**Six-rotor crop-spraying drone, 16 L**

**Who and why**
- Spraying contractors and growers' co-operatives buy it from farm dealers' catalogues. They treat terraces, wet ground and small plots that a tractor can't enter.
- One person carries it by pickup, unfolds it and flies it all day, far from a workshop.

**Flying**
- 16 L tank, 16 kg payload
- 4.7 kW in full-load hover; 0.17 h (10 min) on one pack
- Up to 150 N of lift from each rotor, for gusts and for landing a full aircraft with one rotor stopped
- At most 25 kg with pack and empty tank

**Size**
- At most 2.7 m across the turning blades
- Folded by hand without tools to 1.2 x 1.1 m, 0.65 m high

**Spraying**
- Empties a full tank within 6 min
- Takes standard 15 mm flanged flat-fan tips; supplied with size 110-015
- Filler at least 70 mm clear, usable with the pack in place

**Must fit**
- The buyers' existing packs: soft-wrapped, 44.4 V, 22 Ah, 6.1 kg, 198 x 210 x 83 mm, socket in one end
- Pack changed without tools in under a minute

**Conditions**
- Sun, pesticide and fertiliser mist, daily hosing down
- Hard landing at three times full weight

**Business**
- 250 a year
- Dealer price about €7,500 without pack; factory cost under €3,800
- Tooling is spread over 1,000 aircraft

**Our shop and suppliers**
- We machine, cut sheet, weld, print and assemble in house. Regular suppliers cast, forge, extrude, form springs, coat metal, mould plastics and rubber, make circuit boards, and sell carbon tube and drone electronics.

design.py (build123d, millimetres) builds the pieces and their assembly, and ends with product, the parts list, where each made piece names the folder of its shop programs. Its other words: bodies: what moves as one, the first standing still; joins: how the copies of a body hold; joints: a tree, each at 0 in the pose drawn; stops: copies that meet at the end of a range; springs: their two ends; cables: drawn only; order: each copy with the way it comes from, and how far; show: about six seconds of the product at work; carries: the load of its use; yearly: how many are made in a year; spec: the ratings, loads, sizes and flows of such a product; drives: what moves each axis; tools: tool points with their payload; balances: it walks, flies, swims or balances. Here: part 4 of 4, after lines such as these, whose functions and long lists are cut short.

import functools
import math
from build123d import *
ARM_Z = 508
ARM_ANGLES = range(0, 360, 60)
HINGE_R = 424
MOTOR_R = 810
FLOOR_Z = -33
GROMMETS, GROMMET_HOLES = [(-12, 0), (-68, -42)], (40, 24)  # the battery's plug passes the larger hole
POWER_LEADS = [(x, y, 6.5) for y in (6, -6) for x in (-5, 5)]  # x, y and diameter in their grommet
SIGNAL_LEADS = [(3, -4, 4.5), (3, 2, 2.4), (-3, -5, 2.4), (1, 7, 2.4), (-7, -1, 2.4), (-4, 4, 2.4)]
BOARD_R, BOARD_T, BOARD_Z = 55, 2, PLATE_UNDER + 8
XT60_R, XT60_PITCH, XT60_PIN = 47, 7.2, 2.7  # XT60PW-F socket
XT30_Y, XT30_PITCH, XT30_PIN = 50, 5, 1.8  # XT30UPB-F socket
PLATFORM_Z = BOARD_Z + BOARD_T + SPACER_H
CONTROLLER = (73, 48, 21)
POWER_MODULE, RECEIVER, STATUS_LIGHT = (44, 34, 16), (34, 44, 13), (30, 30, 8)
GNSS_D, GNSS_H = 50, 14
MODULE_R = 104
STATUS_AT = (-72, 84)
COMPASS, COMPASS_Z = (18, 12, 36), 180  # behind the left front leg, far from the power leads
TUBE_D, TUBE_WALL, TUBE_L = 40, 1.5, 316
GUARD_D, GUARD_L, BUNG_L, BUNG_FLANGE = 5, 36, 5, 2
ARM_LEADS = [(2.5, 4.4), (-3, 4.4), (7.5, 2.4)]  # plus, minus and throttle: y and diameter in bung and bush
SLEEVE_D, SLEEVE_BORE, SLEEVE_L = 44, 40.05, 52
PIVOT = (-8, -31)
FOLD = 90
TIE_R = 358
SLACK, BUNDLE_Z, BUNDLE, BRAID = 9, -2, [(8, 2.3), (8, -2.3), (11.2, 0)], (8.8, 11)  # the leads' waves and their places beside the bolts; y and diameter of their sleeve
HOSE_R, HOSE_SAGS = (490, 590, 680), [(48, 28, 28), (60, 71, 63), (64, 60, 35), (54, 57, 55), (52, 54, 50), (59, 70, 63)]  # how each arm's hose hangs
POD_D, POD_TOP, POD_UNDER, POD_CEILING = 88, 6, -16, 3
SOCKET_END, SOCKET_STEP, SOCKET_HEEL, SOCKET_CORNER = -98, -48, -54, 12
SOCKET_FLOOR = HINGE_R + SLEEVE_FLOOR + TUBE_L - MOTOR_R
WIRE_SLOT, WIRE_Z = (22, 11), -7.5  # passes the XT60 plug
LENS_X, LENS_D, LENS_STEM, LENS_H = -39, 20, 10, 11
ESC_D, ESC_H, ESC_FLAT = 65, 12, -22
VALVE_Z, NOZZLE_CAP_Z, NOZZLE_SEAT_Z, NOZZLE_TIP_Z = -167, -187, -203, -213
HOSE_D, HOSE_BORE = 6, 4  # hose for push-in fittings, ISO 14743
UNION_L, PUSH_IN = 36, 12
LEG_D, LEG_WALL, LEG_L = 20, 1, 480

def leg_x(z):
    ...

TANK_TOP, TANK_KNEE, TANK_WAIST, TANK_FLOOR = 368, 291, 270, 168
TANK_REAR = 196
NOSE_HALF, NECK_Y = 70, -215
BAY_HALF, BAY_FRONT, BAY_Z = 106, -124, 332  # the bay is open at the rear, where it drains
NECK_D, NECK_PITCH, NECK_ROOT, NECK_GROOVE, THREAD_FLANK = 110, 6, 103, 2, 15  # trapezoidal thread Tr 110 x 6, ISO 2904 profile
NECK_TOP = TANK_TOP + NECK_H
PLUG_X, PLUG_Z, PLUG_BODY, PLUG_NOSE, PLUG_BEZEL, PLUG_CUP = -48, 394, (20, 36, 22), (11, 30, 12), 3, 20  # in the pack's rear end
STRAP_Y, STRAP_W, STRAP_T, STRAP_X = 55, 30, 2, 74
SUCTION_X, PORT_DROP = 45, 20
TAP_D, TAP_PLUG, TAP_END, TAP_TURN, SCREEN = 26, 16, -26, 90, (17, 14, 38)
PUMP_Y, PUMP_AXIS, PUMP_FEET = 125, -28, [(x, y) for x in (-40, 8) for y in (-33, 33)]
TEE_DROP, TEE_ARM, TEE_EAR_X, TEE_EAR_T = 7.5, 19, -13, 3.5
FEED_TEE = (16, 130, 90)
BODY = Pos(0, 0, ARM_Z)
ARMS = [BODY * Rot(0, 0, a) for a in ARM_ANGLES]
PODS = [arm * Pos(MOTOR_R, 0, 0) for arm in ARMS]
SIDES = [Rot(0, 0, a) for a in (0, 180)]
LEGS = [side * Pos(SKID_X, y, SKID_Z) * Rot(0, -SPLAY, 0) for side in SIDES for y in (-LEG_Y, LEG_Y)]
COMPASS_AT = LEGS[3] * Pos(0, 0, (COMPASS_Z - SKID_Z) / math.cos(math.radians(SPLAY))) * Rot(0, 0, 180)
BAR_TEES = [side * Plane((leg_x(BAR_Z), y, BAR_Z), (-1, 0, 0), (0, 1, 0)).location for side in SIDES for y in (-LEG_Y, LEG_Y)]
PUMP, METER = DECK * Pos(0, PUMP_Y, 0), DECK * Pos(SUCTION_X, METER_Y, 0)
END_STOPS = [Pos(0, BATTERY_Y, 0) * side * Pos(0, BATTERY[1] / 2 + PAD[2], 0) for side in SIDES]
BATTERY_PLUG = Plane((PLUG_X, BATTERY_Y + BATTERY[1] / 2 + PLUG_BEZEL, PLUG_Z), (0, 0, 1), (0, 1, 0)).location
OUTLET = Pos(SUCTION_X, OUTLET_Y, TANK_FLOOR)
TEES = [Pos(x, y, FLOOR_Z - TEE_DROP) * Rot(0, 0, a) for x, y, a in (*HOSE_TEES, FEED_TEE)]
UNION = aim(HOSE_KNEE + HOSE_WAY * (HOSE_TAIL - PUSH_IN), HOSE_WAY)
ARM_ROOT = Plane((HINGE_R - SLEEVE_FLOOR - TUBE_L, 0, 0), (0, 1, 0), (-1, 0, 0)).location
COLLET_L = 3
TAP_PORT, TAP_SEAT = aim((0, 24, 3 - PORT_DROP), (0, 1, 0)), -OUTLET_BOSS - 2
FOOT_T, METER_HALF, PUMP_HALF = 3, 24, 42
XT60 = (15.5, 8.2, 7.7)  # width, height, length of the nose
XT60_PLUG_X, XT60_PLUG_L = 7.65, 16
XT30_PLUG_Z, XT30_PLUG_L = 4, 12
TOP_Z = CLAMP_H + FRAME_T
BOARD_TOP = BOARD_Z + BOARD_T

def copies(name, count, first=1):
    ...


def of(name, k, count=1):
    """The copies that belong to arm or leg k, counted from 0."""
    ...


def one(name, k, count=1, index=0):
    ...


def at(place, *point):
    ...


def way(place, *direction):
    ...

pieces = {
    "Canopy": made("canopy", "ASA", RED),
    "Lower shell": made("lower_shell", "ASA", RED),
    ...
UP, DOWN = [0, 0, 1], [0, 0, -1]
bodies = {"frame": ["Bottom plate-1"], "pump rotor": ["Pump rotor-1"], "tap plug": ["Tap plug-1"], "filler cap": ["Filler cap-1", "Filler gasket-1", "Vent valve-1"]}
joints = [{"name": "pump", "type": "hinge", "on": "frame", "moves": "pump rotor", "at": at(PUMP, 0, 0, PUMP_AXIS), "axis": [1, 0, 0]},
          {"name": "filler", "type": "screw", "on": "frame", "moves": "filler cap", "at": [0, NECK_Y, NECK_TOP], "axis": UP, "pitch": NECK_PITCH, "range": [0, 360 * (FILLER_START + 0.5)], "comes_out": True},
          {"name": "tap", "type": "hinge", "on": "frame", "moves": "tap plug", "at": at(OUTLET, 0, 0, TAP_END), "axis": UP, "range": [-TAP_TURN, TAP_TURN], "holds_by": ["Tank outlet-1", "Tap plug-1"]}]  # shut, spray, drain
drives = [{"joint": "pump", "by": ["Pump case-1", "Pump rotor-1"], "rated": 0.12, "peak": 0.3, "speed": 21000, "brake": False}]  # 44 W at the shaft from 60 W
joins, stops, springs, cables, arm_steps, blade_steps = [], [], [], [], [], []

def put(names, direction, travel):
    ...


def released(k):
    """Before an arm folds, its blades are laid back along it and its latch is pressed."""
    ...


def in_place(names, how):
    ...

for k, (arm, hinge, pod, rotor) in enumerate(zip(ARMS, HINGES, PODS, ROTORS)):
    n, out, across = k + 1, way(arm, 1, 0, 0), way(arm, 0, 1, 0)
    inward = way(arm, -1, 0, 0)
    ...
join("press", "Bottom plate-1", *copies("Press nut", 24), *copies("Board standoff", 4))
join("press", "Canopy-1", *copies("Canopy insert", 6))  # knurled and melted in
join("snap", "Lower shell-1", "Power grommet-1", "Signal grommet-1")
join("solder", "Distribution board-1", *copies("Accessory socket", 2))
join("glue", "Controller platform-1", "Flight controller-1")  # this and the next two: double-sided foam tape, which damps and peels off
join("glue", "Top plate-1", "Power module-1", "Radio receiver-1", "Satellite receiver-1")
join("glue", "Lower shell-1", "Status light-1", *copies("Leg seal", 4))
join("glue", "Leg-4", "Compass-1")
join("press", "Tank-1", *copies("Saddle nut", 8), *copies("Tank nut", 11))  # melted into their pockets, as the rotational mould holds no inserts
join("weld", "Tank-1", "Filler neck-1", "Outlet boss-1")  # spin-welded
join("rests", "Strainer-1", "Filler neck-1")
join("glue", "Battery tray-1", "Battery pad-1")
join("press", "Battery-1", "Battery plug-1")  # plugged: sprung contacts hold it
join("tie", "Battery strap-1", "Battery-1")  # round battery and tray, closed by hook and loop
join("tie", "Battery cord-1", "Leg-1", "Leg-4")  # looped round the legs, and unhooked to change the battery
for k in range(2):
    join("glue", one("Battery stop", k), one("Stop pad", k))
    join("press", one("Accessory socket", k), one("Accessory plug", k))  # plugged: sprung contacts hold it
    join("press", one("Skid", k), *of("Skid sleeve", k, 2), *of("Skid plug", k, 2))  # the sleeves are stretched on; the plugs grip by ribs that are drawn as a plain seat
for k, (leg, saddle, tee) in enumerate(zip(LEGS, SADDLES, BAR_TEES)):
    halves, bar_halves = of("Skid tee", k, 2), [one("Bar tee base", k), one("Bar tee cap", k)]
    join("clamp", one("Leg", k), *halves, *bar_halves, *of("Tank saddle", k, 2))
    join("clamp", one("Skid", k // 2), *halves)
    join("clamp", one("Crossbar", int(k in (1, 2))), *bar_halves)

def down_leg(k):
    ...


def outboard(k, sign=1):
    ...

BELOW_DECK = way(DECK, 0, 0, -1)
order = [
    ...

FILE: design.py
    *[step for k, leg in enumerate(LEGS) for step in (put(of("Leg", k), down_leg(k), 40), *[put(one("Leg washer", k, 2, end), way(leg, 0, 2 * end - 1, 0), 10) for end in (0, 1)],
                                                     put(of("Leg bolt", k), way(leg, 0, -1, 0), 45), put(of("Leg nut", k), way(leg, 0, 1, 0), 15))],
    {"group": "board", "steps": [{"put": ["Distribution board-1"]}, put(copies("Arm socket", 6) + copies("Accessory socket", 2), UP, 15)]},
    put("@board", UP, 45), put(copies("Platform spacer", 4), UP, 45), put("Controller platform-1", UP, 25), put(copies("Platform screw", 4), UP, 30), put("Flight controller-1", UP, 25),
    put(copies("Accessory plug", 2), UP, 40), put(["Power grommet-1", "Signal grommet-1"], DOWN, 10),
    put(copies("Root clamp", 24)[0::2], UP, 50), *arm_steps, *[put(f"@whole arm {k + 1}", UP, 60) for k in range(6)], put(copies("Root clamp", 24)[1::2], UP, 50),
    *[put(of("Arm plug", k), way(arm, 1, 0, 0), 10) for k, arm in enumerate(ARMS)],
    put("Top plate-1", UP, 50), put(copies("Limit screw", 6), UP, 20), put(copies("Root bolt", 24), UP, 65), put(["Power module-1", "Radio receiver-1", "Satellite receiver-1"], UP, 50), put("Compass-1", [0, 1, 0], 20),
    {"group": "canopy", "steps": [{"put": ["Canopy-1"]}, put(copies("Canopy insert", 6), DOWN, 30)]}, put("@canopy", UP, 60), put(copies("Canopy screw", 6), DOWN, 70),
    {"group": "tank", "steps": [
        {"put": ["Tank-1"]}, *[put(of("Saddle nut", k, 2), outboard(k), 25) for k in range(4)], put(copies("Tank nut", 5), UP, 55), put(copies("Tank nut", 6, 6), BELOW_DECK, 30),
        put("Filler neck-1", UP, 20), put("Outlet boss-1", DOWN, 15), put(["Tank outlet-1", "Tap plug-1", "Sump screen-1"], DOWN, 60),
        put(["Pump case-1", "Pump rotor-1"], BELOW_DECK, 30), put("Flow meter-1", BELOW_DECK, 15), put(copies("Pump screw", 6), BELOW_DECK, 70),
        put(copies("Tray rail", 2), UP, 50), put(copies("Tray screw", 4), UP, 55)]},
    put("@tank", DOWN, 100),
    *[step for k, leg in enumerate(LEGS) for step in (put(one("Tank saddle", k, 2, 0), down_leg(k), 60), put(one("Tank saddle", k, 2, 1), outboard(k), 25), put(of("Saddle screw", k, 2), outboard(k), 45))],
    put(copies("Crossbar", 2), DOWN, 120),
    *[step for k, tee in enumerate(BAR_TEES) for step in (put(of("Bar tee base", k), way(tee, 0, 0, 1), 20), put(of("Bar tee cap", k), way(tee, 0, 0, -1), 20), put(of("Bar tee screw", k, 3), way(tee, 0, 0, -1), 25))],
    *[step for k, side in enumerate(SIDES) for step in (
        {"group": f"skid {k + 1}", "steps": [{"put": of("Skid", k)}, *[put(one(name, k, 2, end), way(side, 0, 2 * end - 1, 0), travel) for name, travel in (("Skid sleeve", 155), ("Skid plug", 20)) for end in (0, 1)]]},
        put(f"@skid {k + 1}", DOWN, 20))],
    *[put(one("Skid tee", k, 2, half), outboard(k, 1 - 2 * half), 20) for k in range(4) for half in (0, 1)],
    *[put(of("Skid tee screw", 2 * k + half, 2), outboard(k, 1 - 2 * half), 25) for k in range(4) for half in (0, 1)],
    put(copies("Lance mount", 6), DOWN, 15), put(copies("Mount bush", 24), DOWN, 65), put(copies("Mount screw", 24), DOWN, 70), *[put(f"@lance {k + 1}", DOWN, 55) for k in range(6)], in_place(copies("Cable tie", 6), "tied"),
    put(copies("Propeller hub", 6), UP, 15), put(copies("Hub screw", 24), UP, 35), put([w for k in range(6) for w in of("Blade washer", k, 4)[:2]], UP, 15),
    *blade_steps, put([w for k in range(6) for w in of("Blade washer", k, 4)[2:]], UP, 10),
    put(copies("Wave washer", 12), UP, 10), put(copies("Hub plate", 6), UP, 10), put(copies("Blade screw", 12) + copies("Hub plate screw", 12), UP, 25),
    put("Strainer-1", UP, 50), {**put(["Filler cap-1", "Filler gasket-1", "Vent valve-1"], UP, 36), "lead": NECK_PITCH, "at": [0, NECK_Y, NECK_TOP]},
    *[{"group": f"stop {k + 1}", "steps": [{"put": of("Battery stop", k)}, put(of("Stop pad", k), way(stop, 0, -1, 0), 10)]} for k, stop in enumerate(END_STOPS)],
    {"group": "pack", "steps": [
        {"put": ["Battery tray-1"]}, put("Battery pad-1", UP, 20), put("@stop 1", UP, 20), put("@stop 2", UP, 20), put(copies("Stop screw", 4), DOWN, 20), put(copies("Stop nut", 4), UP, 20),
        put("Battery-1", UP, 30), in_place("Battery strap-1", "tied")]},
    put("@pack", [0, 1, 0], TANK_REAR - BAY_FRONT + 10), put("Tray lock-1", UP, 40), put("Battery plug-1", [0, 1, 0], 16), in_place("Battery cord-1", "tied")]

# Rails and leads. The battery gives 44.4 V, 105 A in loaded hover and up to 330 A for a few seconds at full thrust, through its anti-spark plug (the isolator; 250 A, 400 A peak)
# and two 8 AWG leads a pole (17 mm2) to the distribution board, whose copper bears the 330 A. The pack's own protection opens on a short, over 400 A.
#   44.4 V, 17 A in hover and 55 A peak, to each motor controller: 60 A fuse, XT60 outlet, two 12 AWG leads inside the arm. The controller plugs onto the stator's three 70 A pins; a two-core 5 V lead goes to the navigation light.
#   44.4 V, 1.4 A, to the pump's own controller: 5 A fuse, front XT30 outlet, two-core lead down the left front leg.
#   44.4 V, 0.4 A, to the power module: 2 A fuse, rear XT30 outlet. It gives 5 V, 3 A and the rail's voltage to the flight controller.
#   5 V and signals from the flight controller: six throttle leads, pump throttle, flow meter, status light, radio receiver, satellite receiver, compass.
#   CAN from the battery plug's signal pins to the flight controller: voltage, current, charge and temperature, by which it limits the throttle, warns and flies home.
#   There are no brakes, encoders or stop button: the pilot disarms by radio, and a lost link starts the failsafe.
# Each arm's harness is finished before it is fitted: its XT60 passes the pod's slot, the tubes and the hinge, on one side of the guarded bolts.
# Signal leads end in keyed plugs, which are left out, and a multi-core lead is one cable
WORLD = Location()
PLUS, MINUS, SIGNAL, HOSE = "red rubber", "black rubber", "#8a8a8a plastic", "#e4e6e6 plastic"
X, Y, Z = Vector(1, 0, 0), Vector(0, 1, 0), Vector(0, 0, 1)


def via(body, place, *points):
    """Points of a cable, each (x, y, z) or (x, y, z, direction), in a frame on a body."""
    return [[body, at(place, *p[:3]), way(place, *p[3]) if len(p) > 3 else None] for p in points]


def lay(d, finish, *runs):
    through = [point for run in runs for point in run]
    for before, point, after in zip(through, through[1:], through[2:]):
        point[2] = point[2] or way(WORLD, *((Vector(after[1]) - Vector(point[1])).normalized() + (Vector(point[1]) - Vector(before[1])).normalized()))
    cables.append({"d": d, "finish": finish, "through": through})


def slack(start, end, y, z):
    """A lead's waves inside an arm tube, which pay out when the arm folds."""
    return [(start + (end - start) * i / 6, y, z + BUNDLE_Z - SLACK * (-1) ** i * (0 < i < 6), X) for i in range(7)]


for k, (arm, pod, tee, angle) in enumerate(zip(ARMS, PODS, TEES, ARM_ANGLES)):
    outer = f"arm {k + 1}"
    plug_end, plug_z = XT60_R + XT60_PLUG_X + XT60_PLUG_L, BOARD_TOP + XT60[1] / 2
    port, heading = Vector(0, 9).rotate(Axis.Z, angle), X.rotate(Axis.Z, angle)
    leave = min((math.copysign(size / 2, h) - p) / h for size, p, h in zip(CONTROLLER, port, heading) if abs(h) > 0.1)
    starts = (plug_end, XT60_PITCH / 2, plug_z, X), (plug_end, -XT60_PITCH / 2, plug_z, X), (leave, 9, PLATFORM_Z + 7, X)
    root, near, far = ARM_ROOT.position.X, HINGE_R - SLEEVE_L, HINGE_R + SLEEVE_L
    for (y, d), finish, first, beside in zip(ARM_LEADS, (PLUS, MINUS, SIGNAL), starts, BUNDLE):
        lay(d, finish, via("frame", arm, first, (root - BUNG_FLANGE, y, WIRE_Z, X), (root + BUNG_L, y, WIRE_Z, X), *slack(root + 44, near, *beside)),
            via(outer, arm, *slack(far, MOTOR_R + SOCKET_END - 4, *beside)), via(outer, pod, (SOCKET_FLOOR, y, WIRE_Z, X), (ESC_FLAT, y, WIRE_Z, X)))
    lay(BRAID[1], MINUS, via("frame", arm, (near, BRAID[0], BUNDLE_Z, X)), via(outer, arm, (far, BRAID[0], BUNDLE_Z, X)))  # a braided sleeve keeps them together through the hinge
    lay(1.5, SIGNAL, via(outer, pod, (ESC_FLAT, 0, POD_UNDER + 5, -X), (LENS_X + 5, 0, POD_UNDER + 5, -X), (LENS_X, 0, POD_UNDER, -Z)))
    lay(HOSE_D, HOSE, via("frame", BODY * tee, (TEE_ARM - COLLET_L - 8, 0, 0, X), (TEE_ARM, 0, 0, X)),
        via("frame", arm, (240, 0, -32), (TIE_R, 0, -(TUBE_D + HOSE_D) / 2 - 0.1, X), (392, 0, -35), (HINGE_R + PIVOT[0], 0, -45)),
        via(outer, arm, *[(r, 0, -sag) for r, sag in zip(HOSE_R, HOSE_SAGS[k])]), via(outer, pod * UNION, (0, 0, UNION_L, -Z), (0, 0, UNION_L - PUSH_IN, -Z)))

# The battery's leads turn forward behind it, pass inside the left rear leg, and rise over its shoulder into the belly.
PLUG_BACK = BATTERY_PLUG * Pos(0, 0, PLUG_BODY[2])
LEAD_TURN, LEAD_BEND, LEAD_Z = 36, 33, 440  # radii of the loop behind the battery and of the bend under the grommet; height over the battery
LEAD_SIDE, LEAD_REAR = PLUG_X - 2 * LEAD_TURN, PLUG_BACK.position.Y
LEAD_RISE = X.rotate(Axis.Y, -45)
LEAD_WAY = [*[Plane(PLUG_BACK.position - Y * depth, -Z, Y) for depth in (PLUG_CUP, 0)],
            Plane((PLUG_X - LEAD_TURN, LEAD_REAR + LEAD_TURN, PLUG_Z), -Z, -X), *[Plane((LEAD_SIDE, y, PLUG_Z), -Z, -Y) for y in (LEAD_REAR, LEAD_TURN)],
            Plane(Vector(LEAD_SIDE, 0, PLUG_Z) + LEAD_RISE * LEAD_TURN, Y.cross(LEAD_RISE), LEAD_RISE), Plane((GROMMETS[0][0] - LEAD_BEND, 0, LEAD_Z), -Z, X),
            *[Plane((*GROMMETS[0], z), X, Z) for z in (LEAD_Z + LEAD_BEND, ARM_Z + BOARD_Z)]]
for u, v, d in POWER_LEADS:
    lay(d, PLUS if v > 0 else MINUS, *[via("frame", station.location, (u, v, 0, Z)) for station in LEAD_WAY])

PLUG_TOP, MODULE_Z, PORT_Z = BOARD_TOP + XT30_PLUG_Z + XT30_PLUG_L, TOP_Z + 7, PLATFORM_Z + 17
for finish, x in ((PLUS, XT30_PITCH / 2), (MINUS, -XT30_PITCH / 2)):
    lay(2, finish, via("frame", BODY, (x, XT30_Y, PLUG_TOP, Z), (x, XT30_Y + 22, MODULE_Z, Y), (x, MODULE_R - POWER_MODULE[1] / 2, MODULE_Z, Y)))
lay(3.5, MINUS, via("frame", BODY, (12, MODULE_R - POWER_MODULE[1] / 2, MODULE_Z, -Y), (12, 70, MODULE_Z, -Y), (12, CONTROLLER[1] / 2, PORT_Z, -Y)))
lay(3.5, MINUS, via("frame", BODY, (12, GNSS_D / 2 - MODULE_R - 3, MODULE_Z, Y), (12, -68, MODULE_Z, Y), (12, -CONTROLLER[1] / 2, PORT_Z, Y)))
lay(3, SIGNAL, via("frame", BODY * Rot(0, 0, 30), (MODULE_R - RECEIVER[0] / 2, 0, MODULE_Z, -X), (73, 0, MODULE_Z, -X)), via("frame", BODY, (CONTROLLER[0] / 2, 18, PORT_Z, -X)))

GX, GY = GROMMETS[1]


def through_grommet(lead):
    return via("frame", BODY, *[(GX + lead[0], GY + lead[1], z, -Z) for z in (0, FLOOR_Z - 2)])


def down_and_out(lead, shift):
    """Through the signal grommet, down the left front leg and under the tank."""
    return through_grommet(lead) + via("frame", Pos(0, shift, 0), (-98, -72, 449), (-126, -94, 426), (-152, -101, 372), (-177, -104, 316), (-184, -92, 278), (-168, -56, 243), (-127, 20, 194))


def from_controller(y, lead):
    return via("frame", BODY, (-CONTROLLER[0] / 2, y, PORT_Z - 2, -X), ((GX + lead[0] - CONTROLLER[0]) / 2 + 12, (GY + lead[1] + y) / 2, PORT_Z - 2))


PUMP_LEAD, THROTTLE_LEAD, METER_LEAD, LIGHT_LEAD, COMPASS_LEAD, GAUGE_LEAD = SIGNAL_LEADS
lay(PUMP_LEAD[2], MINUS, via("frame", BODY, (0, -XT30_Y, PLUG_TOP, Z), (-16, -XT30_Y, PLUG_TOP + 16, -X), (GX + 20, GY - 6, PLUG_TOP + 16, -X)), down_and_out(PUMP_LEAD, -5),
    via("frame", PUMP, (-92, -26, PUMP_AXIS + 4), (-64, -10, PUMP_AXIS, X)))
lay(THROTTLE_LEAD[2], MINUS, from_controller(-17, THROTTLE_LEAD), down_and_out(THROTTLE_LEAD, 0), via("frame", PUMP, (-95, -18, PUMP_AXIS + 4), (-64, 10, PUMP_AXIS, X)))
lay(METER_LEAD[2], MINUS, from_controller(-23, METER_LEAD), down_and_out(METER_LEAD, 4), via("frame", METER, (-110, 4, -16, X), (-15, 0, -16, X)))
lay(LIGHT_LEAD[2], MINUS, from_controller(-14, LIGHT_LEAD), through_grommet(LIGHT_LEAD),
    via("frame", BODY, (GX + LIGHT_LEAD[0], GY + 16, FLOOR_Z - 14, Y), (STATUS_AT[0], STATUS_AT[1] - STATUS_LIGHT[1] / 2, FLOOR_Z - 4, Y)))
lay(COMPASS_LEAD[2], MINUS, from_controller(-20, COMPASS_LEAD), through_grommet(COMPASS_LEAD), via("frame", WORLD, (-100, -46, 452), *[(-leg_x(z), -45, z) for z in (400, 300)]),
    via("frame", COMPASS_AT, *[(0, LEG_D / 2 + 4, COMPASS[2] / 2 + z, -Z) for z in (30, 0)]))
lay(GAUGE_LEAD[2], SIGNAL, from_controller(-11, GAUGE_LEAD), through_grommet(GAUGE_LEAD), via("frame", WORLD, (GX - 10, GY + 24, LEAD_Z + 13, Y), (GX - 4, STRAP_Y, LEAD_Z)),
    via("frame", PLUG_BACK * Pos(0, PLUG_BODY[1] / 2 - 3), (28, 0, 0, Z), (14, 0, 14, -X), (0, 0, 0, -Z)))

# Liquid: sump screen, tap, flow meter, pump, up behind the tank and beside the battery's way out to the feed tee, round the ring main, and from each tee along its arm to the nozzle.
lay(10, HOSE, via("frame", OUTLET * TAP_PORT, (0, 0, -12, Z), (0, 0, 0, Z)), via("frame", METER, (0, -METER_HALF, -PORT_DROP, Y), (0, 10 - METER_HALF, -PORT_DROP, Y)))
lay(10, HOSE, via("frame", METER, (0, METER_HALF - 10, -PORT_DROP, Y)), via("frame", PUMP, (SUCTION_X, 10 - PUMP_HALF, -PORT_DROP, Y)))
lay(10, HOSE, via("frame", PUMP, (SUCTION_X, PUMP_HALF - 10, -PORT_DROP, Y), (SUCTION_X, PUMP_HALF, -PORT_DROP, Y)),
    via("frame", WORLD, (100, TANK_REAR + 20, 230), (135, TANK_REAR + 14, 330, Z), (135, TANK_REAR, 420, Z), (95, 182, 464, -X), (FEED_TEE[0] + 32, 182, ARM_Z + FLOOR_Z - TEE_DROP, -X)),
    via("frame", BODY * TEES[6], (TEE_ARM, 0, 0, -X), (TEE_ARM - COLLET_L - 8, 0, 0, -X)))
RING = [TEES[k] for k in (0, 1, 6, 2, 3, 4, 5, 0)]
for first, second, bends in zip(RING, RING[1:], ([(158, 62), (136, 108)], [], [], [(-136, 108), (-158, 62)], [(-158, -62), (-130, -118)], [(0, -160)], [(130, -118), (158, -62)])):
    seat = TEE_ARM - COLLET_L - 8
    lay(8, HOSE, via("frame", BODY * first, (0, seat, 0, Y), (0, TEE_ARM, 0, Y)), via("frame", BODY, *[(x, y, FLOOR_Z - TEE_DROP) for x, y in bends]), via("frame", BODY * second, (0, -TEE_ARM, 0, Y), (0, -seat, 0, Y)))

SIX = range(1, 7)
RELEASED = {joint: angle for k in range(6) for joint, angle in released(k).items()}
show = [{"move": {**{f"rotor {n}": 2160 for n in SIX}, "pump": 1800}, "seconds": 3, "steady": True},
        {"move": RELEASED, "seconds": 0.8},
        {"move": {f"fold {n}": FOLD for n in SIX}, "seconds": 1.2},
        {"move": {f"fold {n}": 0 for n in SIX}, "seconds": 1},
        {"move": dict.fromkeys(RELEASED, 0), "seconds": 0.6}]

product = {
    "name": "Hexacopter crop sprayer, 16 L",
    "yearly": 250,
    "pieces": pieces, "bodies": bodies, "joins": joins, "joints": joints, "stops": stops, "springs": springs, "drives": drives,
    "tools": [{"on": "Tank-1", "at": [0, 0, TANK_WAIST], "payload_kg": 16}],
    "balances": True,
    "cables": cables, "order": order, "show": show,
    "carries": [{"on": ["Tank-1"], "newtons": 160}],
    "spec": {"grams": 22500,
             "volts": 44.4, "watts": 4700, "run_hours": 0.17,
             "loads": [{"in": "Tank-1", "bar": 0.05},  # on the pump's suction side: the relief valve's setting
                       *[{"on": hub, "newtons": 150, "way": UP} for hub in copies("Propeller hub", 6)]],
             "flows": [{"of": "water", "bar": 0, "in": at(OUTLET, 0, 0, 1), "out": at(PUMP, SUCTION_X, 12 - PUMP_HALF, -PORT_DROP), "open": {"tap": 0}, "shut": {"tap": -TAP_TURN}, "bore": 6},
                       *[{"of": "water", "bar": 4.5, "in": at(PUMP, SUCTION_X, PUMP_HALF - 12, -PORT_DROP), "out": at(pod, 0, 0, NOZZLE_TIP_Z + 6), "bore": 2} for pod in PODS]]},
}
